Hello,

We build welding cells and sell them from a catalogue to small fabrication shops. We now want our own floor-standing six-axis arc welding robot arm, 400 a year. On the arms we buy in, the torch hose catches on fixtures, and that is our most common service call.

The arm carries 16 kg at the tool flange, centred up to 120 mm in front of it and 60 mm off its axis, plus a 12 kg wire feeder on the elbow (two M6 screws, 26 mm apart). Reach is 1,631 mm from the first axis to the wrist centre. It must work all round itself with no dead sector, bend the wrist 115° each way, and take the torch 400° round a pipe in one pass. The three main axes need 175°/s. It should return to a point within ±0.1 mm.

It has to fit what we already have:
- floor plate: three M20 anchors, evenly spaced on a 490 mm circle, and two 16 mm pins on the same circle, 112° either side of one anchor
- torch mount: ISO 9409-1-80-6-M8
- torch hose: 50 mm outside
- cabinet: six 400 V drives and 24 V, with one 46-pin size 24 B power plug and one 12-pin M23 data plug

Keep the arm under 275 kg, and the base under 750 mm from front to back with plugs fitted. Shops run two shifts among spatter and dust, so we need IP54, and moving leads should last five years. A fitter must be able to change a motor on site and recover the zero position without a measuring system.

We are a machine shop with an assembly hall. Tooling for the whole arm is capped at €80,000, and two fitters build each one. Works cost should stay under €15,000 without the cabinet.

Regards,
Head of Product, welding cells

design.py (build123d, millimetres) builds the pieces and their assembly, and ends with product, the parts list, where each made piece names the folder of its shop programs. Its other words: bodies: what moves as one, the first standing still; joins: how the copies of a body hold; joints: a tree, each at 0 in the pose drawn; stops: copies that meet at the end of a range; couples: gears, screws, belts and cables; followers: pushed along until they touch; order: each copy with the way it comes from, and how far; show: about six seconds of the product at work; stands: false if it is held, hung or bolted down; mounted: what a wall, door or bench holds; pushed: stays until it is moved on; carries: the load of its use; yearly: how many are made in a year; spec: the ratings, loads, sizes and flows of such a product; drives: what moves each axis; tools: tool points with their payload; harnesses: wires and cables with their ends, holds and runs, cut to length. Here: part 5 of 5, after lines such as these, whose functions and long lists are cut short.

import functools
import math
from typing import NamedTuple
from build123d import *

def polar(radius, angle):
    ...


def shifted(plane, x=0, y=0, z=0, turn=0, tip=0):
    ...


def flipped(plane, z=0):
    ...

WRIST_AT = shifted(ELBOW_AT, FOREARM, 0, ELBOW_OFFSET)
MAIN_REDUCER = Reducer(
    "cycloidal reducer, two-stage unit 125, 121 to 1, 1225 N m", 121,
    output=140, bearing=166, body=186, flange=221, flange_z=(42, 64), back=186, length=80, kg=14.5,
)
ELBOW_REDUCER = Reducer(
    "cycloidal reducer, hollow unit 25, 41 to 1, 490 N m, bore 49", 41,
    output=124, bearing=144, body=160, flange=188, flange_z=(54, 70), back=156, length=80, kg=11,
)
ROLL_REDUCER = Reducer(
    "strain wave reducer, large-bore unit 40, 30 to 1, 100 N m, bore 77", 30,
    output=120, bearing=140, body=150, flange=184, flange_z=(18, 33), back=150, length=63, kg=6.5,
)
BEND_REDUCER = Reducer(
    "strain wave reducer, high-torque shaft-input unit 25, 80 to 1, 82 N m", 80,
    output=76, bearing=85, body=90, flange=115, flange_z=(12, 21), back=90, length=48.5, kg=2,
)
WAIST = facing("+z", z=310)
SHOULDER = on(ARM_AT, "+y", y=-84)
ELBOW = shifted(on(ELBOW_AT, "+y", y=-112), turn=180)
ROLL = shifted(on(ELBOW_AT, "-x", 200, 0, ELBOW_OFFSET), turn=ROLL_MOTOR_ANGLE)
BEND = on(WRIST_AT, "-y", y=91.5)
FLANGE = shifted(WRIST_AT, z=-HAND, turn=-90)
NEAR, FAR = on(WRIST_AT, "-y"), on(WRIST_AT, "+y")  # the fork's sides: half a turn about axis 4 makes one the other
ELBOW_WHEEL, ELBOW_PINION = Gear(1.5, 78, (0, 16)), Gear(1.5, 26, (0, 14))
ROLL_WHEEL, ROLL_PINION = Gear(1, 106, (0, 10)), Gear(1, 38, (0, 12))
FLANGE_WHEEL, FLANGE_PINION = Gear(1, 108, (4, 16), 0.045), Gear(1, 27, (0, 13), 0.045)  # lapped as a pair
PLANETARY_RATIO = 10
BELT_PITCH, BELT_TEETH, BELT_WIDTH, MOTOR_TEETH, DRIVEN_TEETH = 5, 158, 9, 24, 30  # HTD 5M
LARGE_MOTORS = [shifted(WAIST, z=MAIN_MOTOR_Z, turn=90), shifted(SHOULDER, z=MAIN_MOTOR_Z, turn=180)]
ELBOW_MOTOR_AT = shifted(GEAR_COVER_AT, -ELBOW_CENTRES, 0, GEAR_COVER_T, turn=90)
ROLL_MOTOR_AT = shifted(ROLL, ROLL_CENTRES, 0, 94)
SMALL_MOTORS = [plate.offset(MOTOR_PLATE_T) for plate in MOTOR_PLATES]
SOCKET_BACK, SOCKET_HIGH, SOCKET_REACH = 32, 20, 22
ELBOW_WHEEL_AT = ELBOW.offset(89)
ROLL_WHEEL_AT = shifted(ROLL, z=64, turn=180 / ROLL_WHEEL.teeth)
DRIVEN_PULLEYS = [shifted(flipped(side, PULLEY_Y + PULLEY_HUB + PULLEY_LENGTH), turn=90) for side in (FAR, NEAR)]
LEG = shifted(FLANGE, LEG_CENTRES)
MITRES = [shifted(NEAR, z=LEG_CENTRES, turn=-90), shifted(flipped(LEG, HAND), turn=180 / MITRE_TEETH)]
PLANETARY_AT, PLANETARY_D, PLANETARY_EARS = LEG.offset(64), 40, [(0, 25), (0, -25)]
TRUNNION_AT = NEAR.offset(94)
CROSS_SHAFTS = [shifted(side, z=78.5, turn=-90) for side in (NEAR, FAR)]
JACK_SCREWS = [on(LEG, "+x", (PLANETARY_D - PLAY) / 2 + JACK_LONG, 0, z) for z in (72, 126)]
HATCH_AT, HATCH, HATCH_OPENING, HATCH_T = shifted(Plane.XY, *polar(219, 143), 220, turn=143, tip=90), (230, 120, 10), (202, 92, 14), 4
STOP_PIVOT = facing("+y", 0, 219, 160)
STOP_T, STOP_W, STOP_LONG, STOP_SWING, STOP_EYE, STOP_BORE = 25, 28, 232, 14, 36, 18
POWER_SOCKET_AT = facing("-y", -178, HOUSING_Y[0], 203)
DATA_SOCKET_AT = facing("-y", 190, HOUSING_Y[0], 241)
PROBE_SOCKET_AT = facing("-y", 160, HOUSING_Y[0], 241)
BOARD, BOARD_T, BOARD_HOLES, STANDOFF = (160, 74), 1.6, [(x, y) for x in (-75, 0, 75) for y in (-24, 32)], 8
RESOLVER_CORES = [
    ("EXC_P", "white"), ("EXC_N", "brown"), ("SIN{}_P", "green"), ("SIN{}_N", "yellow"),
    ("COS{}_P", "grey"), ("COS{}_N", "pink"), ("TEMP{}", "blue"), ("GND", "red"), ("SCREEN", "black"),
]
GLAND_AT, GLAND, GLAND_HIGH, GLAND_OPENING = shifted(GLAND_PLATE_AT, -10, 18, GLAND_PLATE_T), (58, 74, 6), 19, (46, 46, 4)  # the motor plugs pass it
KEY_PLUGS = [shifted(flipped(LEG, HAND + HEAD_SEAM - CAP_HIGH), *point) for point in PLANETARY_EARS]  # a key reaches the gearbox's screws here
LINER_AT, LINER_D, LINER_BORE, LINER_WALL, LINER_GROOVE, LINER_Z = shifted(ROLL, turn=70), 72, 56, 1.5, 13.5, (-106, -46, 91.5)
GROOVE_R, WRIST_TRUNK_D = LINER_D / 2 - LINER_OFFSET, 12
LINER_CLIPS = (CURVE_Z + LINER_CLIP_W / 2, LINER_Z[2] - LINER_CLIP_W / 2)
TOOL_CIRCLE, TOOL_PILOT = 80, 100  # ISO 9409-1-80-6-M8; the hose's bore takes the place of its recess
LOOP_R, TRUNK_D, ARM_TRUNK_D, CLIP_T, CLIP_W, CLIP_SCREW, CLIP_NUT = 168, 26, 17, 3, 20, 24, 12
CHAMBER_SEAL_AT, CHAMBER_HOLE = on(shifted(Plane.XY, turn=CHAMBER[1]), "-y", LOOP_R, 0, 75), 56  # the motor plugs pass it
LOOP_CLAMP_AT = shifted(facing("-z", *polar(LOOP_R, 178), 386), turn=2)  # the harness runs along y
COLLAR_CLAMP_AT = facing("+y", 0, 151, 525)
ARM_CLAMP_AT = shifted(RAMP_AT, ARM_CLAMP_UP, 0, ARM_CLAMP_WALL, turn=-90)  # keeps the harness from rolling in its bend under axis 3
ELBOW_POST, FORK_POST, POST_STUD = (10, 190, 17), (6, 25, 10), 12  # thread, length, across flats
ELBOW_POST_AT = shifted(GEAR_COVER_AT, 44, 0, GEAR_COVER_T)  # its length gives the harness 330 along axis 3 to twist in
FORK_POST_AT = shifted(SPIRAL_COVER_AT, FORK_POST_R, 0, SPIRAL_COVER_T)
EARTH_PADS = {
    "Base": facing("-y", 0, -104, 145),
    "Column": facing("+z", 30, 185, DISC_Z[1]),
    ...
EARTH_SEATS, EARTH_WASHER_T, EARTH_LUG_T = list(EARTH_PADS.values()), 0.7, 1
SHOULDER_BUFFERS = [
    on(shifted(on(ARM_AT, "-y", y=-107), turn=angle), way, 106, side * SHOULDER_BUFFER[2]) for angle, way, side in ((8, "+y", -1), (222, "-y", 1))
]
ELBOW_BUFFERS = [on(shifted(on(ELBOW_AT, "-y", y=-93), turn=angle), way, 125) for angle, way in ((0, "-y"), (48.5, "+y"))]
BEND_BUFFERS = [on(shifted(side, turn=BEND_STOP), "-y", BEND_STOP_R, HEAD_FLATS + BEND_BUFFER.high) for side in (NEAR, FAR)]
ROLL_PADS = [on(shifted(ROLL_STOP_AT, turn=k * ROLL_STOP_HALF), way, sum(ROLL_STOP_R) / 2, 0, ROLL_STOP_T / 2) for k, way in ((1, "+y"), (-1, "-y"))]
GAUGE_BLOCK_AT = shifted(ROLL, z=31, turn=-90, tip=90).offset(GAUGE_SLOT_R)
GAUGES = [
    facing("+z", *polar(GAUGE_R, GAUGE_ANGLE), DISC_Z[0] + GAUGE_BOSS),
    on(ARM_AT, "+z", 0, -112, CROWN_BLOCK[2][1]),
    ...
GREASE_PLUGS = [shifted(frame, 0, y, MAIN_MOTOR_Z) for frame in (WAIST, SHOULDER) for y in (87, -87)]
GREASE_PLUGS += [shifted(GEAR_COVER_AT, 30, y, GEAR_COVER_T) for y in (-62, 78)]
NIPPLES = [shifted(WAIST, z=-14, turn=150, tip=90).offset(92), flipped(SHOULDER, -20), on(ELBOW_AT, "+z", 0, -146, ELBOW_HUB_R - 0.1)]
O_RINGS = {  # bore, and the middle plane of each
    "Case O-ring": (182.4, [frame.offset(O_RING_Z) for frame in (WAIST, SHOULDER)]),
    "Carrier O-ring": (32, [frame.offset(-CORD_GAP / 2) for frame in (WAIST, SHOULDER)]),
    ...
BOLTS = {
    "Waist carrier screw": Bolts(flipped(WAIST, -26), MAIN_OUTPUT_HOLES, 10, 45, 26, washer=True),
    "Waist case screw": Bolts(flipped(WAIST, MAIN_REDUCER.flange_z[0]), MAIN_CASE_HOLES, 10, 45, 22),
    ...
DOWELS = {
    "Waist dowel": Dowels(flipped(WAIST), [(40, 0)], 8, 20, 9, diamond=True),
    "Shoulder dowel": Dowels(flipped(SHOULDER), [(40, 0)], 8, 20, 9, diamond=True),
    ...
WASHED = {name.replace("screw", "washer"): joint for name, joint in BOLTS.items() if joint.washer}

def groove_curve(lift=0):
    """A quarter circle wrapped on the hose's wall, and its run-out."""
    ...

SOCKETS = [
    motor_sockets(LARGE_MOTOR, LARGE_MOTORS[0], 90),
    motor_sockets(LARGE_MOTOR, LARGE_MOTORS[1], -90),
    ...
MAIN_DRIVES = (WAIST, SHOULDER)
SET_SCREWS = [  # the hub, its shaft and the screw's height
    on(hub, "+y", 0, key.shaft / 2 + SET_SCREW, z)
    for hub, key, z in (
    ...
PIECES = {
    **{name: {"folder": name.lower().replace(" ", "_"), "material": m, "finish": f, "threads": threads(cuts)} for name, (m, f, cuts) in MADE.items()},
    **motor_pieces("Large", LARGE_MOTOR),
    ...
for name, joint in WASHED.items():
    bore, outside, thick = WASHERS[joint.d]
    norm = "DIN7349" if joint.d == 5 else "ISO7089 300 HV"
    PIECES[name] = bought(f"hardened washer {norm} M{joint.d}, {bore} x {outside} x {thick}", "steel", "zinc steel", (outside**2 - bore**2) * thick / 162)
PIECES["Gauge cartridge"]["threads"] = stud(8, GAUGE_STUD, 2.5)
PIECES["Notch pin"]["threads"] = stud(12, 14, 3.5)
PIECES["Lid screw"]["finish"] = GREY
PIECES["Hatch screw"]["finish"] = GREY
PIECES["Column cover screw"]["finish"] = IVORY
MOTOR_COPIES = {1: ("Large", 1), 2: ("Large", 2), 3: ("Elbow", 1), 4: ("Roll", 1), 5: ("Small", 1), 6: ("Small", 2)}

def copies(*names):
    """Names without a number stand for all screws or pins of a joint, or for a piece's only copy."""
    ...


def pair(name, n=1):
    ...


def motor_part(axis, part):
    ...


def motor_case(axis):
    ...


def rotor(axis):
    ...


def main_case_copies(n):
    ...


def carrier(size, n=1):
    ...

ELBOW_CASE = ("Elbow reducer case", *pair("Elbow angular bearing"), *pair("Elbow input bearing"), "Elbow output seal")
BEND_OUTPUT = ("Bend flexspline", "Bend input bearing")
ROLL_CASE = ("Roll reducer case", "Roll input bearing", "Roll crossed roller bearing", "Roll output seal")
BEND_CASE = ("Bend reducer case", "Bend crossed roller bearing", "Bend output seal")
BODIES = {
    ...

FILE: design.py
    "cross shaft": copies(
        "Cross shaft", *pair("Cross bearing inner"), "Mitre gear-1", "Driven pulley-2", "Small key-2", "Small key-3",
        "Set screw-6", "Set screw-7", "Mitre shim", "Pulley shim-2",
    ),
    "flange rotor": copies(*rotor(6), "Motor pulley-2", "Set screw-4"),
}
X, Y, Z = [1, 0, 0], [0, 1, 0], [0, 0, 1]


def hinge(name, parent, frame, axis, moves=None, **more):
    return {"name": name, "type": "hinge", "on": parent, "moves": moves or name, "at": frame.origin, "axis": axis, **more}


JOINTS = [
    hinge("waist", "base", WAIST, Z, "column", range=[-95, 275]),
    hinge("shoulder", "column", SHOULDER, Y, "lower arm", range=[-65, 125]),
    hinge("elbow", "lower arm", ELBOW, Y, range=[-210, 64]),
    hinge("roll", "elbow", ROLL, X, "fork", range=[-165, 165]),
    hinge("bend", "fork", WRIST_AT, Y, "wrist", range=[-220, 40]),
    hinge("flange", "wrist", FLANGE, Z),
    hinge("trailing stop", "base", STOP_PIVOT, Y, range=[-STOP_SWING, STOP_SWING]),
    hinge("waist rotor", "column", LARGE_MOTORS[0], Z),
    hinge("shoulder rotor", "column", LARGE_MOTORS[1], Y),
    hinge("elbow input", "elbow", ELBOW_WHEEL_AT, Y),
    hinge("elbow rotor", "elbow", ELBOW_MOTOR_AT, Y),
    hinge("roll input", "elbow", ROLL_WHEEL_AT, X),
    hinge("roll rotor", "elbow", ROLL_MOTOR_AT, X),
    hinge("bend input", "fork", BEND, Y),
    hinge("bend rotor", "fork", SMALL_MOTORS[0], Y),
    hinge("flange pinion", "wrist", PLANETARY_AT, Z),
    hinge("leg shaft", "wrist", MITRES[1], Z),
    hinge("cross shaft", "wrist", TRUNNION_AT, Y),
    hinge("flange rotor", "fork", SMALL_MOTORS[1], Y),
]


def couple(follows, drive, ratio, *between, **more):
    return {"follows": follows, "drive": drive, "ratio": ratio, "between": copies(*between), **more}


COUPLES = [
    couple("waist rotor", "waist", -MAIN_REDUCER.ratio, "Main input pinion-1", "Main reducer carrier-1", unit=True),
    couple("shoulder rotor", "shoulder", MAIN_REDUCER.ratio, "Main input pinion-2", "Main reducer carrier-2", unit=True),
    couple("elbow input", "elbow", -ELBOW_REDUCER.ratio, "Elbow reducer input", "Elbow reducer carrier", unit=True),
    couple("elbow rotor", "elbow input", -ELBOW_WHEEL.teeth / ELBOW_PINION.teeth, "Elbow pinion", "Elbow wheel"),
    couple("roll input", "roll", -ROLL_REDUCER.ratio, "Roll wave generator", "Roll flexspline", unit=True),
    couple("roll rotor", "roll input", -ROLL_WHEEL.teeth / ROLL_PINION.teeth, "Roll pinion", "Roll wheel"),
    couple("bend input", "bend", BEND_REDUCER.ratio + 1, "Bend wave generator", "Bend reducer case", unit=True),
    couple("bend rotor", "bend input", DRIVEN_TEETH / MOTOR_TEETH, "Motor pulley-1", "Driven pulley-1", belt="Belt-1"),
    couple("flange pinion", "flange", -FLANGE_WHEEL.teeth / FLANGE_PINION.teeth, "Flange pinion", "Flange wheel"),
    couple("leg shaft", "flange pinion", PLANETARY_RATIO, "Planetary input", "Planetary output", unit=True),
    couple("cross shaft", "leg shaft", -1, "Mitre gear-1", "Mitre gear-2"),
    # motor 6 also turns with axis 5, by its belt's ratio
    couple("flange rotor", "cross shaft", DRIVEN_TEETH / MOTOR_TEETH, "Motor pulley-2", "Driven pulley-2", belt="Belt-2"),
]


def drive(joint, axis, rated, peak, speed, **more):
    by = [motor_part(axis, "stator"), motor_part(axis, "rotor")]
    return {"joint": joint, "by": by, "rated": rated, "peak": peak, "speed": speed, "brake": True, **more}


DRIVES = [  # motor torque x ratio x efficiency, and no more than the reducer's rating
    drive("waist", 1, 1200, 3000, 200),
    drive("shoulder", 2, 1200, 3000, 200),
    drive("elbow", 3, 460, 1100, 195),
    drive("roll", 4, 72, 180, 370),
    drive("bend", 5, 82, 160, 310),
    drive("flange", 6, 40, 80, 610, **{"with": "bend"}),
]
PRESSED = [
    ("Pinion seal-1", "Column"), ("Pinion seal-2", "Shoulder plate"), ("Sleeve seal", "Roll drum"), ("Flange seal", "Flange cap"),
    ("Elbow sleeve seal", "Lower arm"),
    ("Waist dowel", "Main reducer carrier-1"), ("Shoulder dowel", "Main reducer carrier-2"), ("Elbow dowel", "Elbow reducer carrier"),
    ("Roll dowel", "Roll flexspline"), ("Fork dowel", "Roll drum"), ("Gear cover dowel", "Elbow housing"),
    ("Gear cover diamond pin", "Elbow housing"), ("Wrist bearing inner", "Trunnion"),
    *[(ring, "Cross shaft") for ring in pair("Cross bearing inner")], *[(ring, "Trunnion") for ring in pair("Cross bearing outer")],
    *[(ring, "Tool flange") for ring in pair("Flange bearing inner")],
    ("Cross bearing inner-3", "Cross shaft-2"), ("Cross bearing outer-3", "Bend hub"),
    ("Flange bearing outer-1", "Flange cap"), ("Flange bearing outer-2", "Wrist body"),
]

# ---------------------------------------------------------------- order of assembly


def put(way, travel, *names):
    return {"put": copies(*names), "from": way.z_dir if isinstance(way, Plane) else way, "travel": travel}


def drive_in(*names):
    joints, steps = {**BOLTS, **DOWELS}, []
    for name in names:
        washer = name.replace("screw", "washer")
        steps += [put(joints[name].plane, joints[name].length + 15, piece) for piece in [washer] * (washer in WASHED) + [name]]
    return steps


def screw_in(name, planes, *which):
    return [put(planes[n - 1], 20, f"{name}-{n}") for n in which]


def lay_in(name, n=1):
    return put(O_RINGS[name][1][n - 1], 40, f"{name}-{n}")


def group(name, first, *steps):
    return {"group": name, "steps": [{"put": copies(*first)}, *steps]}


def keyed(frame, way, key, hub, screw):
    """A key into its shaft, the hub over it, and the set screw."""
    return [put(frame.x_dir, 10, key), put(way, 40, hub), *screw_in("Set screw", SET_SCREWS, screw)]


def whole_motor(axis):
    return [*motor_case(axis), motor_part(axis, "rotor")]


def main_motor(axis, joint):
    frame = LARGE_MOTORS[axis - 1]
    steps = [put(frame.x_dir, 15, motor_part(axis, "key")), put(flipped(frame), 60, f"Main input pinion-{axis}")]
    steps += [put(flipped(frame), 10, f"Sealing ring-{axis}"), *drive_in(f"{joint} pinion screw")]
    return [group(f"motor {axis}", whole_motor(axis), *steps), put(frame, 480, f"@motor {axis}"), *drive_in(f"{joint} motor screw")]


def main_reducer(n, joint):
    first = [*main_case_copies(n), *carrier("Main", n)]
    return group(f"reducer {n}", first, put(MAIN_DRIVES[n - 1], 20, f"Case O-ring-{n}"), *drive_in(f"{joint} dowel"))


def wrist_motor(axis, joint, side, way):
    n, frame = axis - 4, SMALL_MOTORS[axis - 5]
    steps = [put(flipped(frame), 40, f"Motor plate-{n}"), *drive_in(f"{joint} motor screw")]
    steps += keyed(frame, flipped(frame), motor_part(axis, "key"), f"Motor pulley-{n}", n + 2)
    moves = {"put": [f"@motor {axis}"], "path": [frame.z_dir * 30, Vector(way) * 150]}
    return [group(f"motor {axis}", whole_motor(axis), *steps), moves, *drive_in(f"{side} tension screw")]


def belt_drive(n, side):
    """The belt goes on with the driven pulley; the motor plate is then drawn back to 70 N in each run for axis 5, and 50 N for axis 6."""
    pulley = group(f"belt {n}", [f"Driven pulley-{n}"], put(side, 40, f"Belt-{n}"))
    return [put(side, 40, f"Pulley shim-{n}"), pulley, *keyed(DRIVEN_PULLEYS[n - 1], side, f"Small key-{n}", f"@belt {n}", n + 4)]


DOWN, BACK = [0, 0, -1], [-1, 0, 0]
ORDER = [
    {"put": ["Base-1"]},
    *screw_in("Grease nipple", NIPPLES, 1),
    put(Y, 40, *pair("Waist buffer")),
    *drive_in("Right buffer screw", "Left buffer screw"),
    put(Y, 30, "Trailing stop"),
    put(Y, 40, "Pivot bush"),
    *drive_in("Pivot screw"),
    main_reducer(1, "Waist"),
    group(
        "column", ["Column"],
        put(DOWN, 90, "@reducer 1"),
        put(DOWN, 40, "Waist dog"),
        *drive_in("Waist case screw", "Dog screw"),
        *screw_in("Gauge cartridge", GAUGES, 1, 2),
        put(Z, 450, "Pinion seal-1"),
        *screw_in("Grease plug", GREASE_PLUGS, 1, 2),
        put(Z, 30, "Slot grommet"),
    ),
    lay_in("Carrier O-ring"),
    put(Z, 120, "@column"),
    *drive_in("Waist carrier screw"),
    *main_motor(1, "Waist"),
    main_reducer(2, "Shoulder"),
    put(Y, 150, "@reducer 2"),
    put(Y, 80, "Shoulder plate"),
    *drive_in("Shoulder case screw"),
    put(Y, 40, "Pinion seal-2"),
    *screw_in("Grease plug", GREASE_PLUGS, 3, 4),
    *main_motor(2, "Shoulder"),
    group(
        "lower arm", ["Lower arm"],
        lay_in("Carrier O-ring", 2),
        put(Y, 20, "Elbow sleeve seal", "Gland plate"),
        lay_in("Elbow carrier O-ring"),
        *screw_in("Shoulder buffer", SHOULDER_BUFFERS, 1, 2),
        *drive_in("Front buffer screw", "Rear buffer screw", "Gland plate screw"),
        *screw_in("Grease nipple", NIPPLES, 2, 3),
    ),
    put(NEAR, 80, "@lower arm"),
    *drive_in("Shoulder carrier screw"),
    group("motor 3", whole_motor(3), *keyed(ELBOW_MOTOR_AT, NEAR, "Elbow motor key", "Elbow pinion", 1)),
    group("motor 4", whole_motor(4), *keyed(ROLL_MOTOR_AT, X, "Roll motor key", "Roll pinion", 2)),
    group("roll stop", ["Roll stop"], *screw_in("Roll buffer", ROLL_PADS, 1, 2)),
    group("roll sleeve", ["Roll sleeve"], put(BACK, 200, "Hose liner")),
    group(
        "reducer 4", ["Roll housing"],
        put(X, 80, *ROLL_CASE, "Roll flexspline", "Roll wave generator"),
        put(BACK, 30, "Roll wheel"),
        put(X, 30, "@roll stop"),
        put(GAUGE_BLOCK_AT, 20, "Gauge block"),
        *drive_in("Roll wheel screw", "Roll stop screw", "Gauge block screw", "Roll dowel"),
        *screw_in("Gauge cartridge", GAUGES, 4),
    ),

    group(
        "elbow", ["Elbow housing"],
        put(Y, 230, *ELBOW_CASE, *carrier("Elbow"), "Elbow reducer input"),
        put(Y, 140, "Elbow wheel"),
        *drive_in("Elbow case screw", "Elbow wheel screw", "Gear cover dowel", "Gear cover diamond pin", "Elbow dowel"),
        put(Y, 120, "Gear cover"),
        *drive_in("Gear cover screw"),
        *[lay_in(f"{joint} {part} O-ring") for joint in ("Elbow", "Roll") for part in ("sleeve", "motor")],
        put(Y, 220, "Elbow sleeve"),
        put(X, 60, "@roll sleeve"),
        *drive_in("Elbow sleeve screw", "Roll sleeve screw"),
        put(Y, 100, "Elbow post"),
        *screw_in("Elbow buffer", ELBOW_BUFFERS, 1, 2),
        *screw_in("Gauge cartridge", GAUGES, 3),
        *screw_in("Grease plug", GREASE_PLUGS, 5, 6),
        put(Y, 130, "@motor 3"),
        put(X, 110, "@reducer 4"),
        put(BACK, 260, "@motor 4"),
        *drive_in("Elbow motor screw", "Roll case screw", "Roll motor screw"),
    ),
    put(Y, 60, "@elbow"),
    *drive_in("Elbow carrier screw"),
    put(NEAR, 30, *[f"Board standoff-{k + 1}" for k in range(len(BOARD_HOLES))]),
    put(NEAR, 30, "Resolver board"),
    *drive_in("Board screw"),
    *screw_in("Earth lock washer", EARTH_SEATS, 1, 2, 3, 4),  # the cable set is laid after these
    put(CHAMBER_SEAL_AT, 30, "Chamber seal"),
    {"put": ["Loop clamp-1"], "path": [[0, 0, -150], HATCH_AT.offset(-55).origin - LOOP_CLAMP_AT.offset(150).origin, HATCH_AT.z_dir * 120]},
    # the arm's clamp is shut on the harness at its mark, and drawn up the arm with it
    {"put": ["Arm clamp-1"], "path": [[0, -15, 0], GLAND_AT.offset(-50).origin - ARM_CLAMP_AT.offset(17).origin + Vector(0, 15, 0), [0, 90, 0]]},
    *drive_in("Arm clamp screw"),
    put(Y, 40, "Collar clamp", "Gland"),
    *drive_in("Loop clamp screw", "Collar clamp screw", "Gland screw", *[f"{link} earth screw" for link in EARTH_PADS if link != "Fork"]),
    put(HATCH_AT, 30, "Hatch gasket"),
    put(HATCH_AT, 30, *pair("Cover spacer"), *pair("Cover spacer", 2)),
    put(HATCH_AT, 30, "Hatch"),
    *drive_in("Hatch screw"),
    group(
        "fork", ["Roll drum"],
        put(X, 90, "Sleeve seal"),
        lay_in("Roll output O-ring"),
        *drive_in("Fork dowel"),
        put(X, 30, "Fork"),
        *drive_in("Fork screw"),
        *screw_in("Bend buffer", BEND_BUFFERS, 1, 2),
    ),
    put(X, 40, "@fork"),
    *drive_in("Roll output screw"),
    {"put": ["Spiral cover-1"], "path": [[40, 0, 0], [0, 0, 200]]},  # once the leads are coiled in the drum
    put(X, 20, "Fork post"),
    *screw_in("Earth lock washer", EARTH_SEATS, 5),
    *drive_in("Spiral cover screw", "Fork earth screw"),
    put(X, 300, "Guide ring"),
    *drive_in("Guide ring screw"),
    *wrist_motor(5, "Bend", "Far", DOWN),
    *wrist_motor(6, "Flange", "Near", Z),
    group(
        "flange", ["Flange cap"],
        put(DOWN, 20, "Flange seal"),
        put(Z, 20, "Flange bearing inner-1", "Flange bearing outer-1"),
        put(DOWN, 90, "Tool flange"),
        put(FLANGE.x_dir, 10, "Flange key"),
        put(Z, 50, "Flange wheel"),
        put(Z, 30, "Flange bearing inner-2", "Flange bearing outer-2"),
        put(Z, 20, "Shaft shim", "Housing shim"),
        put(Z, 20, "Circlip"),
    ),
    group(
        "leg gearbox", ["Planetary case", "Planetary input", "Planetary output"],
        *keyed(MITRES[1], Z, "Small key-4", "Mitre gear-2", 8),
        *keyed(LEG, DOWN, "Pinion key", "Flange pinion", 9),
    ),
    group(
        "cross shaft", ["Cross shaft"],
        put(FAR, 30, "Cross bearing inner-1", "Cross bearing outer-1"),
        put(FAR, 30, "Mitre shim"),
        *keyed(MITRES[0], FAR, "Small key-3", "Mitre gear-1", 7),
    ),
    group("trunnion", ["Trunnion"], put(FAR, 60, "@cross shaft"), put(NEAR, 40, "Cross bearing inner-2", "Cross bearing outer-2")),
    group(
        "wrist", ["Wrist body"],
        put(DOWN, 200, "@leg gearbox"),
        *drive_in("Planetary screw"),
        put(DOWN, 70, "@flange"),
        put(Z, 200, "Wrist sleeve"),
        put(FAR, 70, *BEND_CASE, *BEND_OUTPUT, "Bend wave generator"),
        *drive_in("Flange cap screw", "Wrist sleeve screw", "Bend case screw"),
        *screw_in("Gauge cartridge", GAUGES, 6),
        *screw_in("Jack screw", JACK_SCREWS, 1, 2),  # the mesh is set, and the gearbox's screws are tightened through the cap
        *screw_in("Blanking screw", KEY_PLUGS, 1, 2),
    ),
    put(DOWN, 200, "@wrist"),
    put(FAR, 60, "Bend hub"),
    group("bend shaft", ["Cross shaft-2"], put(CROSS_SHAFTS[1].x_dir, 10, "Small key-5"), put(FAR, 40, "Cross bearing inner-3", "Cross bearing outer-3")),
    put(FAR, 60, "@bend shaft"),
    put(FAR, 40, "Snap ring"),
    put(NEAR, 70, "@trunnion"),
    *drive_in("Bend output screw", "Bend hub screw", "Trunnion screw"),
    put(NEAR, 50, "Wrist bearing inner", "Wrist bearing outer"),
    put(NEAR, 50, "Bearing cap"),
    *drive_in("Bearing cap screw"),
    *belt_drive(1, FAR),
    *belt_drive(2, NEAR),
    *screw_in("Gauge cartridge", GAUGES, 5),
    put(FAR, 40, "Fork gasket-1"),
    put(NEAR, 40, "Fork gasket-2"),
    put(FAR, 40, "Fork cover-1"),
    put(NEAR, 40, "Fork cover-2"),
    *drive_in("Far cover screw", "Near cover screw"),
    group(
        "box", ["Connector box"],
        put(BACK, 20, "Left housing"),
        put(X, 20, "Right housing"),
        *drive_in("Left housing screw", "Right housing screw"),
        put(NEAR, 30, "Power socket", "Data socket", "Probe socket"),
        *drive_in("Power socket screw", "Data socket screw"),
        put(Z, 30, "Notch pin"),
    ),
    put(NEAR, 180, "@box"),
    *drive_in("Box screw"),
    {"put": ["Box bead-1"], "in_place": "poured"},  # gunned into the gap
    put(NEAR, 150, "Shoulder cap", "Elbow cap"),
    put(Z, 30, "Column cover gasket"),
    put(Z, 30, *pair("Cover spacer", 3)),
    put(Z, 30, "Column cover"),
    put(NEAR, 30, "Lid gasket"),
    put(NEAR, 30, *pair("Lid spacer"), *pair("Lid spacer", 2)),
    put(NEAR, 30, "Box lid"),
    *drive_in("Shoulder cap screw", "Elbow cap screw", "Column cover screw", "Lid screw"),
    put(NEAR, 30, "Power plug", "Data plug"),
    put(Z, 20, "Locking clip"),
]

# ---------------------------------------------------------------- wiring
# The fuses, the drives, the brake outputs and the two-channel stop circuit, which cuts both, stand in the cabinet.
# Each drive trips on its motor's current and on the PT1000 in the winding; the board has a 1 A fuse of its own.
# 400 V phases: drives 1 to 6, by the power socket X30; 8.5, 8.5, 3, 1.2, 1.3 and 1.3 A. Motors 1 and 2 have screened cables,
# earthed in the shells of both plugs; motors 3 to 6 have loose fine-stranded PTFE wires, which bear the twist of axis 3.
# 24 V for the brakes: by X30 and two more cores to each motor; 3.7 A in all.
# 24 V for the logic, 0.4 A: by the data socket X31 to J7 of the resolver board, which makes 12 V and 3.3 V.
# Resolver and PT1000 of motors 1 to 6: four twisted pairs each to J1 to J6, whose ninth pins earth the screens. Zeroing probe: X32 to J8.
# Earth: 2.5 mm2 from the leading PE contact of X30 to the base, and on from link to link; also a core to each motor.

MOTOR_LEADS = {  # amps of a phase and of the brake, plug
    1: (8.5, 1, "M23"), 2: (8.5, 1, "M23"), 3: (3, 0.5, "M17"), 4: (1.2, 0.4, "M17"), 5: (1.3, 0.4, "M17"), 6: (1.3, 0.4, "M17"),
}
WAIST_LOOP = [  # a U on its side, which rolls round the pedestal
    [*polar(LOOP_R, angle), z] for angle, z in [(315, 68), (340, 55), (10, 51), (45, 95), (62, 204), (45, 313), *[(a, 357) for a in range(370, 219, -30)]]
]
ARM_RUN = [  # tied untwisted at the middle of the elbow's range
    [260, -141, 1295], [260, -122, 1345], [260, -72, 1365], [262, 0, 1360], [282, 150, 1355],
]
ELBOW_LOOP = [[275, 235, 1380], [245, 205, 1425], [202, 120, 1455], [198, 40, 1485], LINER_AT.from_local_coords((GROOVE_R, 0, 210))]
ROLL_SPIRAL = [  # round the liner in the roll drum: it winds and unwinds like a clock spring
    LINER_AT.from_local_coords(point)
    for point in [
        *groove_curve()[2:10:2],
        *[(*polar(min(27 + a / 8, 51), a), -33 - a / 27) for a in range(110, 935, 45)],
        (*polar(51, 968), -90),
    ]
]
MOTOR_CORES = [("U{}", "black"), ("V{}", "brown"), ("PE", "green-yellow"), ("BRAKE{}_P", "red"), ("BRAKE{}_N", "blue"), ("W{}", "grey")]
EARTH_CHAIN = ["X30.PE", *[f"{link} earth.1" for link in EARTH_PADS]]


def motor_ends(axis):
    size, n = MOTOR_COPIES[axis]
    angled = {1: {"exit": Y}, 6: {"exit": BACK}}.get(axis, {})
    later = {"fitted_in_place": True, "after": f"@motor {axis}"} if axis > 4 else {}
    plugs = zip(("XM", "XP"), (6, 12), pair(f"{size} motor socket", n), SOCKETS[axis - 1])
    return {
        f"{name}{axis}": {
            "on": copy, "by": f"{MOTOR_LEADS[axis][2]} {ways}", "keyed": "pin count and length of the branch", **later,
            "at": foot.from_local_coords((SOCKET_REACH, 0, SOCKET_HIGH)), "out": foot.x_dir, "row": foot.y_dir, **angled,
        }
        for name, ways, copy, foot in plugs
    }


def motor_cores(axis):
    phase, brake, _ = MOTOR_LEADS[axis]
    amps = (phase, phase, 0, brake, brake, phase)
    return [[net.format(axis), str(6 * axis + k - 5), str(k + 1), colour, amps[k]] for k, (net, colour) in enumerate(MOTOR_CORES)]


def motor_cable(axis):
    return {"kind": "6x1.5 screened robot cable", "from": "X30", "to": f"XM{axis}", "cores": motor_cores(axis)}


def motor_wires(axis):
    return [
        [net, f"X30.{pin}", f"XM{axis}.{socket}", f"{0.25 if 'BRAKE' in net else 0.75} mm2 flex PTFE 600 V {colour}", amps]
        for net, pin, socket, colour, amps in motor_cores(axis)
    ]


def resolver_cable(axis):
    cores = [[net.format(axis), str(k), str(k), colour, 0.05] for k, (net, colour) in enumerate(RESOLVER_CORES, 1)]
    return {"kind": "4x2x0.14 screened robot cable", "from": f"J{axis}", "to": f"XP{axis}", "cores": cores}


def clamp_hold(copy, frame, height, along):
    return {"by": copy, "at": frame.offset(height).origin, "along": along, "after": copy}


def earth_ends(*outs):
    return {
        f"{link} earth": {
            "on": f"Earth lock washer-{n}", "by": "ring M6", "at": pad.offset(EARTH_WASHER_T).origin, "out": out, "row": pad.z_dir,
            "after": f"Earth lock washer-{max(n, 4)}",
        }
        for n, ((link, pad), out) in enumerate(zip(EARTH_PADS.items(), outs), 1)
    }


def board_end(ref):
    return {"board": "Resolver board-1", "ref": ref, "keyed": "numbered sleeves and length of the branch"}


def panel_lead(name, ref, socket, at, via, nets):
    """The four twisted leads of a panel socket, plugged onto the board."""
    return {
        "name": name,
        "after": "@box",
        "ends": {ref: board_end(ref), name: {"on": socket, "by": "lead", "at": at.origin, "out": Y, "row": X, "pitch": 2.5}},
        "runs": [{"via": [ref, *via, name], "cover": "twisted"}],
        "wires": [[net, f"{ref}.{k}", f"{name}.{k}", f"AWG24 {colour}", amps] for k, (net, colour, amps) in enumerate(nets, 1)],
    }


HARNESSES = [
    {
        "name": "Cable set",
        "after": "Earth lock washer-4",
        "ends": {
            "X30": {
                "on": "Left housing-1", "drawn": "Power socket-1", "by": "heavy-duty 46", "amps": 16,
                "at": POWER_SOCKET_AT.offset(-14).origin, "out": Y, "fitted_in_place": True, "after": "@box",
            },
            **earth_ends(DOWN, BACK, DOWN, Y, X),
            **{f"J{axis}": board_end(f"J{axis}") for axis in MOTOR_LEADS},
            **{name: end for axis in MOTOR_LEADS for name, end in motor_ends(axis).items()},
        },
        "holds": {
            "fan": {"at": [-30, -222, 112], "along": [0.3, 0.6, -0.7]},
            "chamber": clamp_hold("Chamber seal-1", CHAMBER_SEAL_AT, 0, CHAMBER_SEAL_AT.z_dir),
            "disc": clamp_hold("Loop clamp-1", LOOP_CLAMP_AT, CLIP_NUT + CLIP_T + TRUNK_D / 2, LOOP_CLAMP_AT.y_dir),
            "slot": {"at": [-62, 162, 440], "along": [0.6, 0.15, 0.8]},
            "collar": clamp_hold("Collar clamp-1", COLLAR_CLAMP_AT, CLIP_T + TRUNK_D / 2, COLLAR_CLAMP_AT.y_dir),
            "gland": clamp_hold("Gland-1", GLAND_AT, GLAND_HIGH / 2, Y),
            "arm": clamp_hold("Arm clamp-1", ARM_CLAMP_AT, CLIP_NUT + CLIP_T + ARM_TRUNK_D / 2, ARM_CLAMP_AT.y_dir),
            "elbow": {"tie": "Elbow post-1", "at": shifted(ELBOW_POST_AT, -17.5, 0, ELBOW_POST[1] - 12).origin, "along": Y},
            **{
                name: {"by": "Hose liner-1", "at": LINER_AT.from_local_coords((GROOVE_R, 0, z)), "along": X, "after": "Roll output screw-1"}
                for name, z in zip(("drum", "liner"), LINER_CLIPS)
            },
            "fork": {"tie": "Fork post-1", "at": shifted(FORK_POST_AT, -12, 0, 10).origin, "along": X, "after": "Fork post-1"},
        },
        "runs": [
            {"via": ["X30", 400, [-165, -232, 180], [-130, -220, 152], [-50, -195, 100], "chamber"], "cover": "ties"},
            ["Base earth", 145, [-5, -150, 85], "chamber"],
            *[[f"J{axis}", length, "fan"] for axis, length in enumerate((88, 82, 83, 95, 110, 130), 1)],
            ["fan", 125, "chamber"],
            {"via": ["chamber", 1260, *WAIST_LOOP, "disc"], "cover": "sleeve"},
            {"via": ["disc", 230, [*polar(LOOP_R, 150), 365], [*polar(172, 128), 402], "slot"], "cover": "sleeve"},
            ["slot", 310, [20, 215, 470], [120, 200, 500], "XM2"],
            ["slot", 315, [20, 230, 465], [120, 225, 500], "XP2"],
            ["slot", 110, [-30, 182, 445], "Column earth"],
            ["gland", 150, [260, -88, 950], [282, -118, 1000], "Arm earth"],
            {"via": ["slot", 110, "collar"], "cover": "sleeve"},
            ["collar", 470, [8, 165, 605], [15, 205, 660], [-10, 275, 650], [-62, 285, 595], [-82, 230, 570], "XM1"],
            ["collar", 195, [-30, 175, 595], [-80, 155, 612], "XP1"],
            {"via": ["collar", 800, [-20, 172, 600], [-75, 185, 710], [-60, 165, 850], [80, 70, 925], [210, -25, 930], "gland"], "cover": "sleeve"},
            {"via": ["gland", 342, [250, -205, 990], [258, -190, 1100], "arm", 482, *ARM_RUN, "elbow"], "cover": "braid"},
            {"via": ["elbow", 190, [295, 220, 1335], [305, 175, 1300], "XM3"], "cover": "braid"},
            ["elbow", 190, [298, 232, 1330], [310, 200, 1290], "XP3"],
            {"via": ["elbow", 230, [305, 220, 1370], [350, 160, 1405], "XM4"], "cover": "braid"},
            ["elbow", 305, [312, 232, 1375], [375, 175, 1425], "XP4"],
            ["elbow", 320, [295, 222, 1380], [340, 165, 1510], "Elbow earth"],
            {"via": ["elbow", 525, *ELBOW_LOOP, "liner", LINER_CLIPS[1] - LINER_CLIPS[0], "drum"], "cover": "braid"},
            {"via": ["drum", 920, *ROLL_SPIRAL, "fork"], "cover": "braid"},
            {"via": ["fork", 140, [620, 70, 1518], "XM5"], "cover": "braid"},
            ["fork", 170, [625, 72, 1520], "XP5"],
            {"via": ["fork", 120, [595, 72, 1535], "XM6"], "cover": "braid"},
            ["fork", 140, [598, 76, 1545], "XP6"],
            ["fork", 75, [598, 70, 1532], "Fork earth"],
        ],
        "wires": [
            *[["PE", start, end, "2.5 mm2 flex PTFE green-yellow"] for start, end in zip(EARTH_CHAIN, EARTH_CHAIN[1:])],
            *[wire for axis in (3, 4, 5, 6) for wire in motor_wires(axis)],
        ],
        "cables": [*map(motor_cable, (1, 2)), *map(resolver_cable, MOTOR_LEADS)],
    },
    panel_lead(
        "X31", "J7", "Data socket-1", DATA_SOCKET_AT.offset(-12), [140, [140, -238, 226]],
        [("+24V", "red", 0.4), ("GND", "black", 0.4), ("LINK_A", "yellow", 0.03), ("LINK_B", "green", 0.03)],
    ),
    panel_lead(
        "X32", "J8", "Probe socket-1", PROBE_SOCKET_AT.offset(-10), [120, [140, -246, 218]],
        [("+12V", "brown", 0.05), ("PROBE_A", "white", 0.01), ("GND", "blue", 0.05), ("PROBE_B", "black", 0.01)],
    ),
]

product = {
    "name": "Six-axis hollow-wrist welding robot",
    "yearly": 400,
    "pieces": PIECES,
    "bodies": BODIES,
    "joins": [
        *[[copy, *copies(seat), "press"] for name, seat in PRESSED for copy in copies(name)],
        *[["Locking clip-1", half, "clamp"] for half in copies("Power socket", "Power plug")],  # a lever that snaps over two studs
        *[["Box bead-1", side, "glue"] for side in copies("Base", "Connector box")],
        *[[pad, "Roll stop-1", "glue"] for pad in pair("Roll buffer")],
        ["Hose liner-1", "Roll sleeve-1", "glue"],
    ],
    "joints": JOINTS,
    "stops": [{"joint": "trailing stop", "at": k * STOP_SWING, "between": ["Trailing stop-1", pad]} for k, pad in zip((1, -1), pair("Waist buffer"))],
    "couples": COUPLES,
    "followers": [{"joint": "trailing stop", "between": ["Trailing stop-1", "Waist dog-1"], "pushed": True}],
    "drives": DRIVES,
    "tools": [{"on": "Tool flange-1", "at": FLANGE.origin, "payload_kg": 16}],
    "harnesses": HARNESSES,
    "order": ORDER,
    "show": [
        {"move": {"waist": -35, "shoulder": 35, "elbow": -5, "roll": 30, "bend": -40, "flange": -60}, "seconds": 1.3},
        {"move": {"waist": 15, "shoulder": 28, "elbow": 6, "roll": 30, "bend": -45, "flange": 0}, "seconds": 1.8, "steady": True},
        {"move": {"waist": 35, "shoulder": 50, "elbow": -35, "roll": -70, "bend": -25, "flange": 200}, "seconds": 1.4},
        {"move": {"waist": 60, "shoulder": -15, "elbow": -20, "roll": 100, "bend": -140, "flange": 360}, "seconds": 1.2},
        {"move": {"waist": 0, "shoulder": 0, "elbow": 0, "roll": 0, "bend": 0, "flange": 0}, "seconds": 1.2},
    ],
    "carries": [{"on": ["Tool flange-1"], "newtons": 157}, {"on": ["Elbow housing-1"], "newtons": 118}],
    "stands": False,
    "mounted": ["Base-1"],
    # the mass is an estimate for the class; IP54 holds for gears, motors, belts and box, and the drum is open and drained
    "spec": {"grams": 245000, "volts": 400, "ip": 54, "mates": [["Tool flange-1", f"PCD {TOOL_CIRCLE}"]]},
}
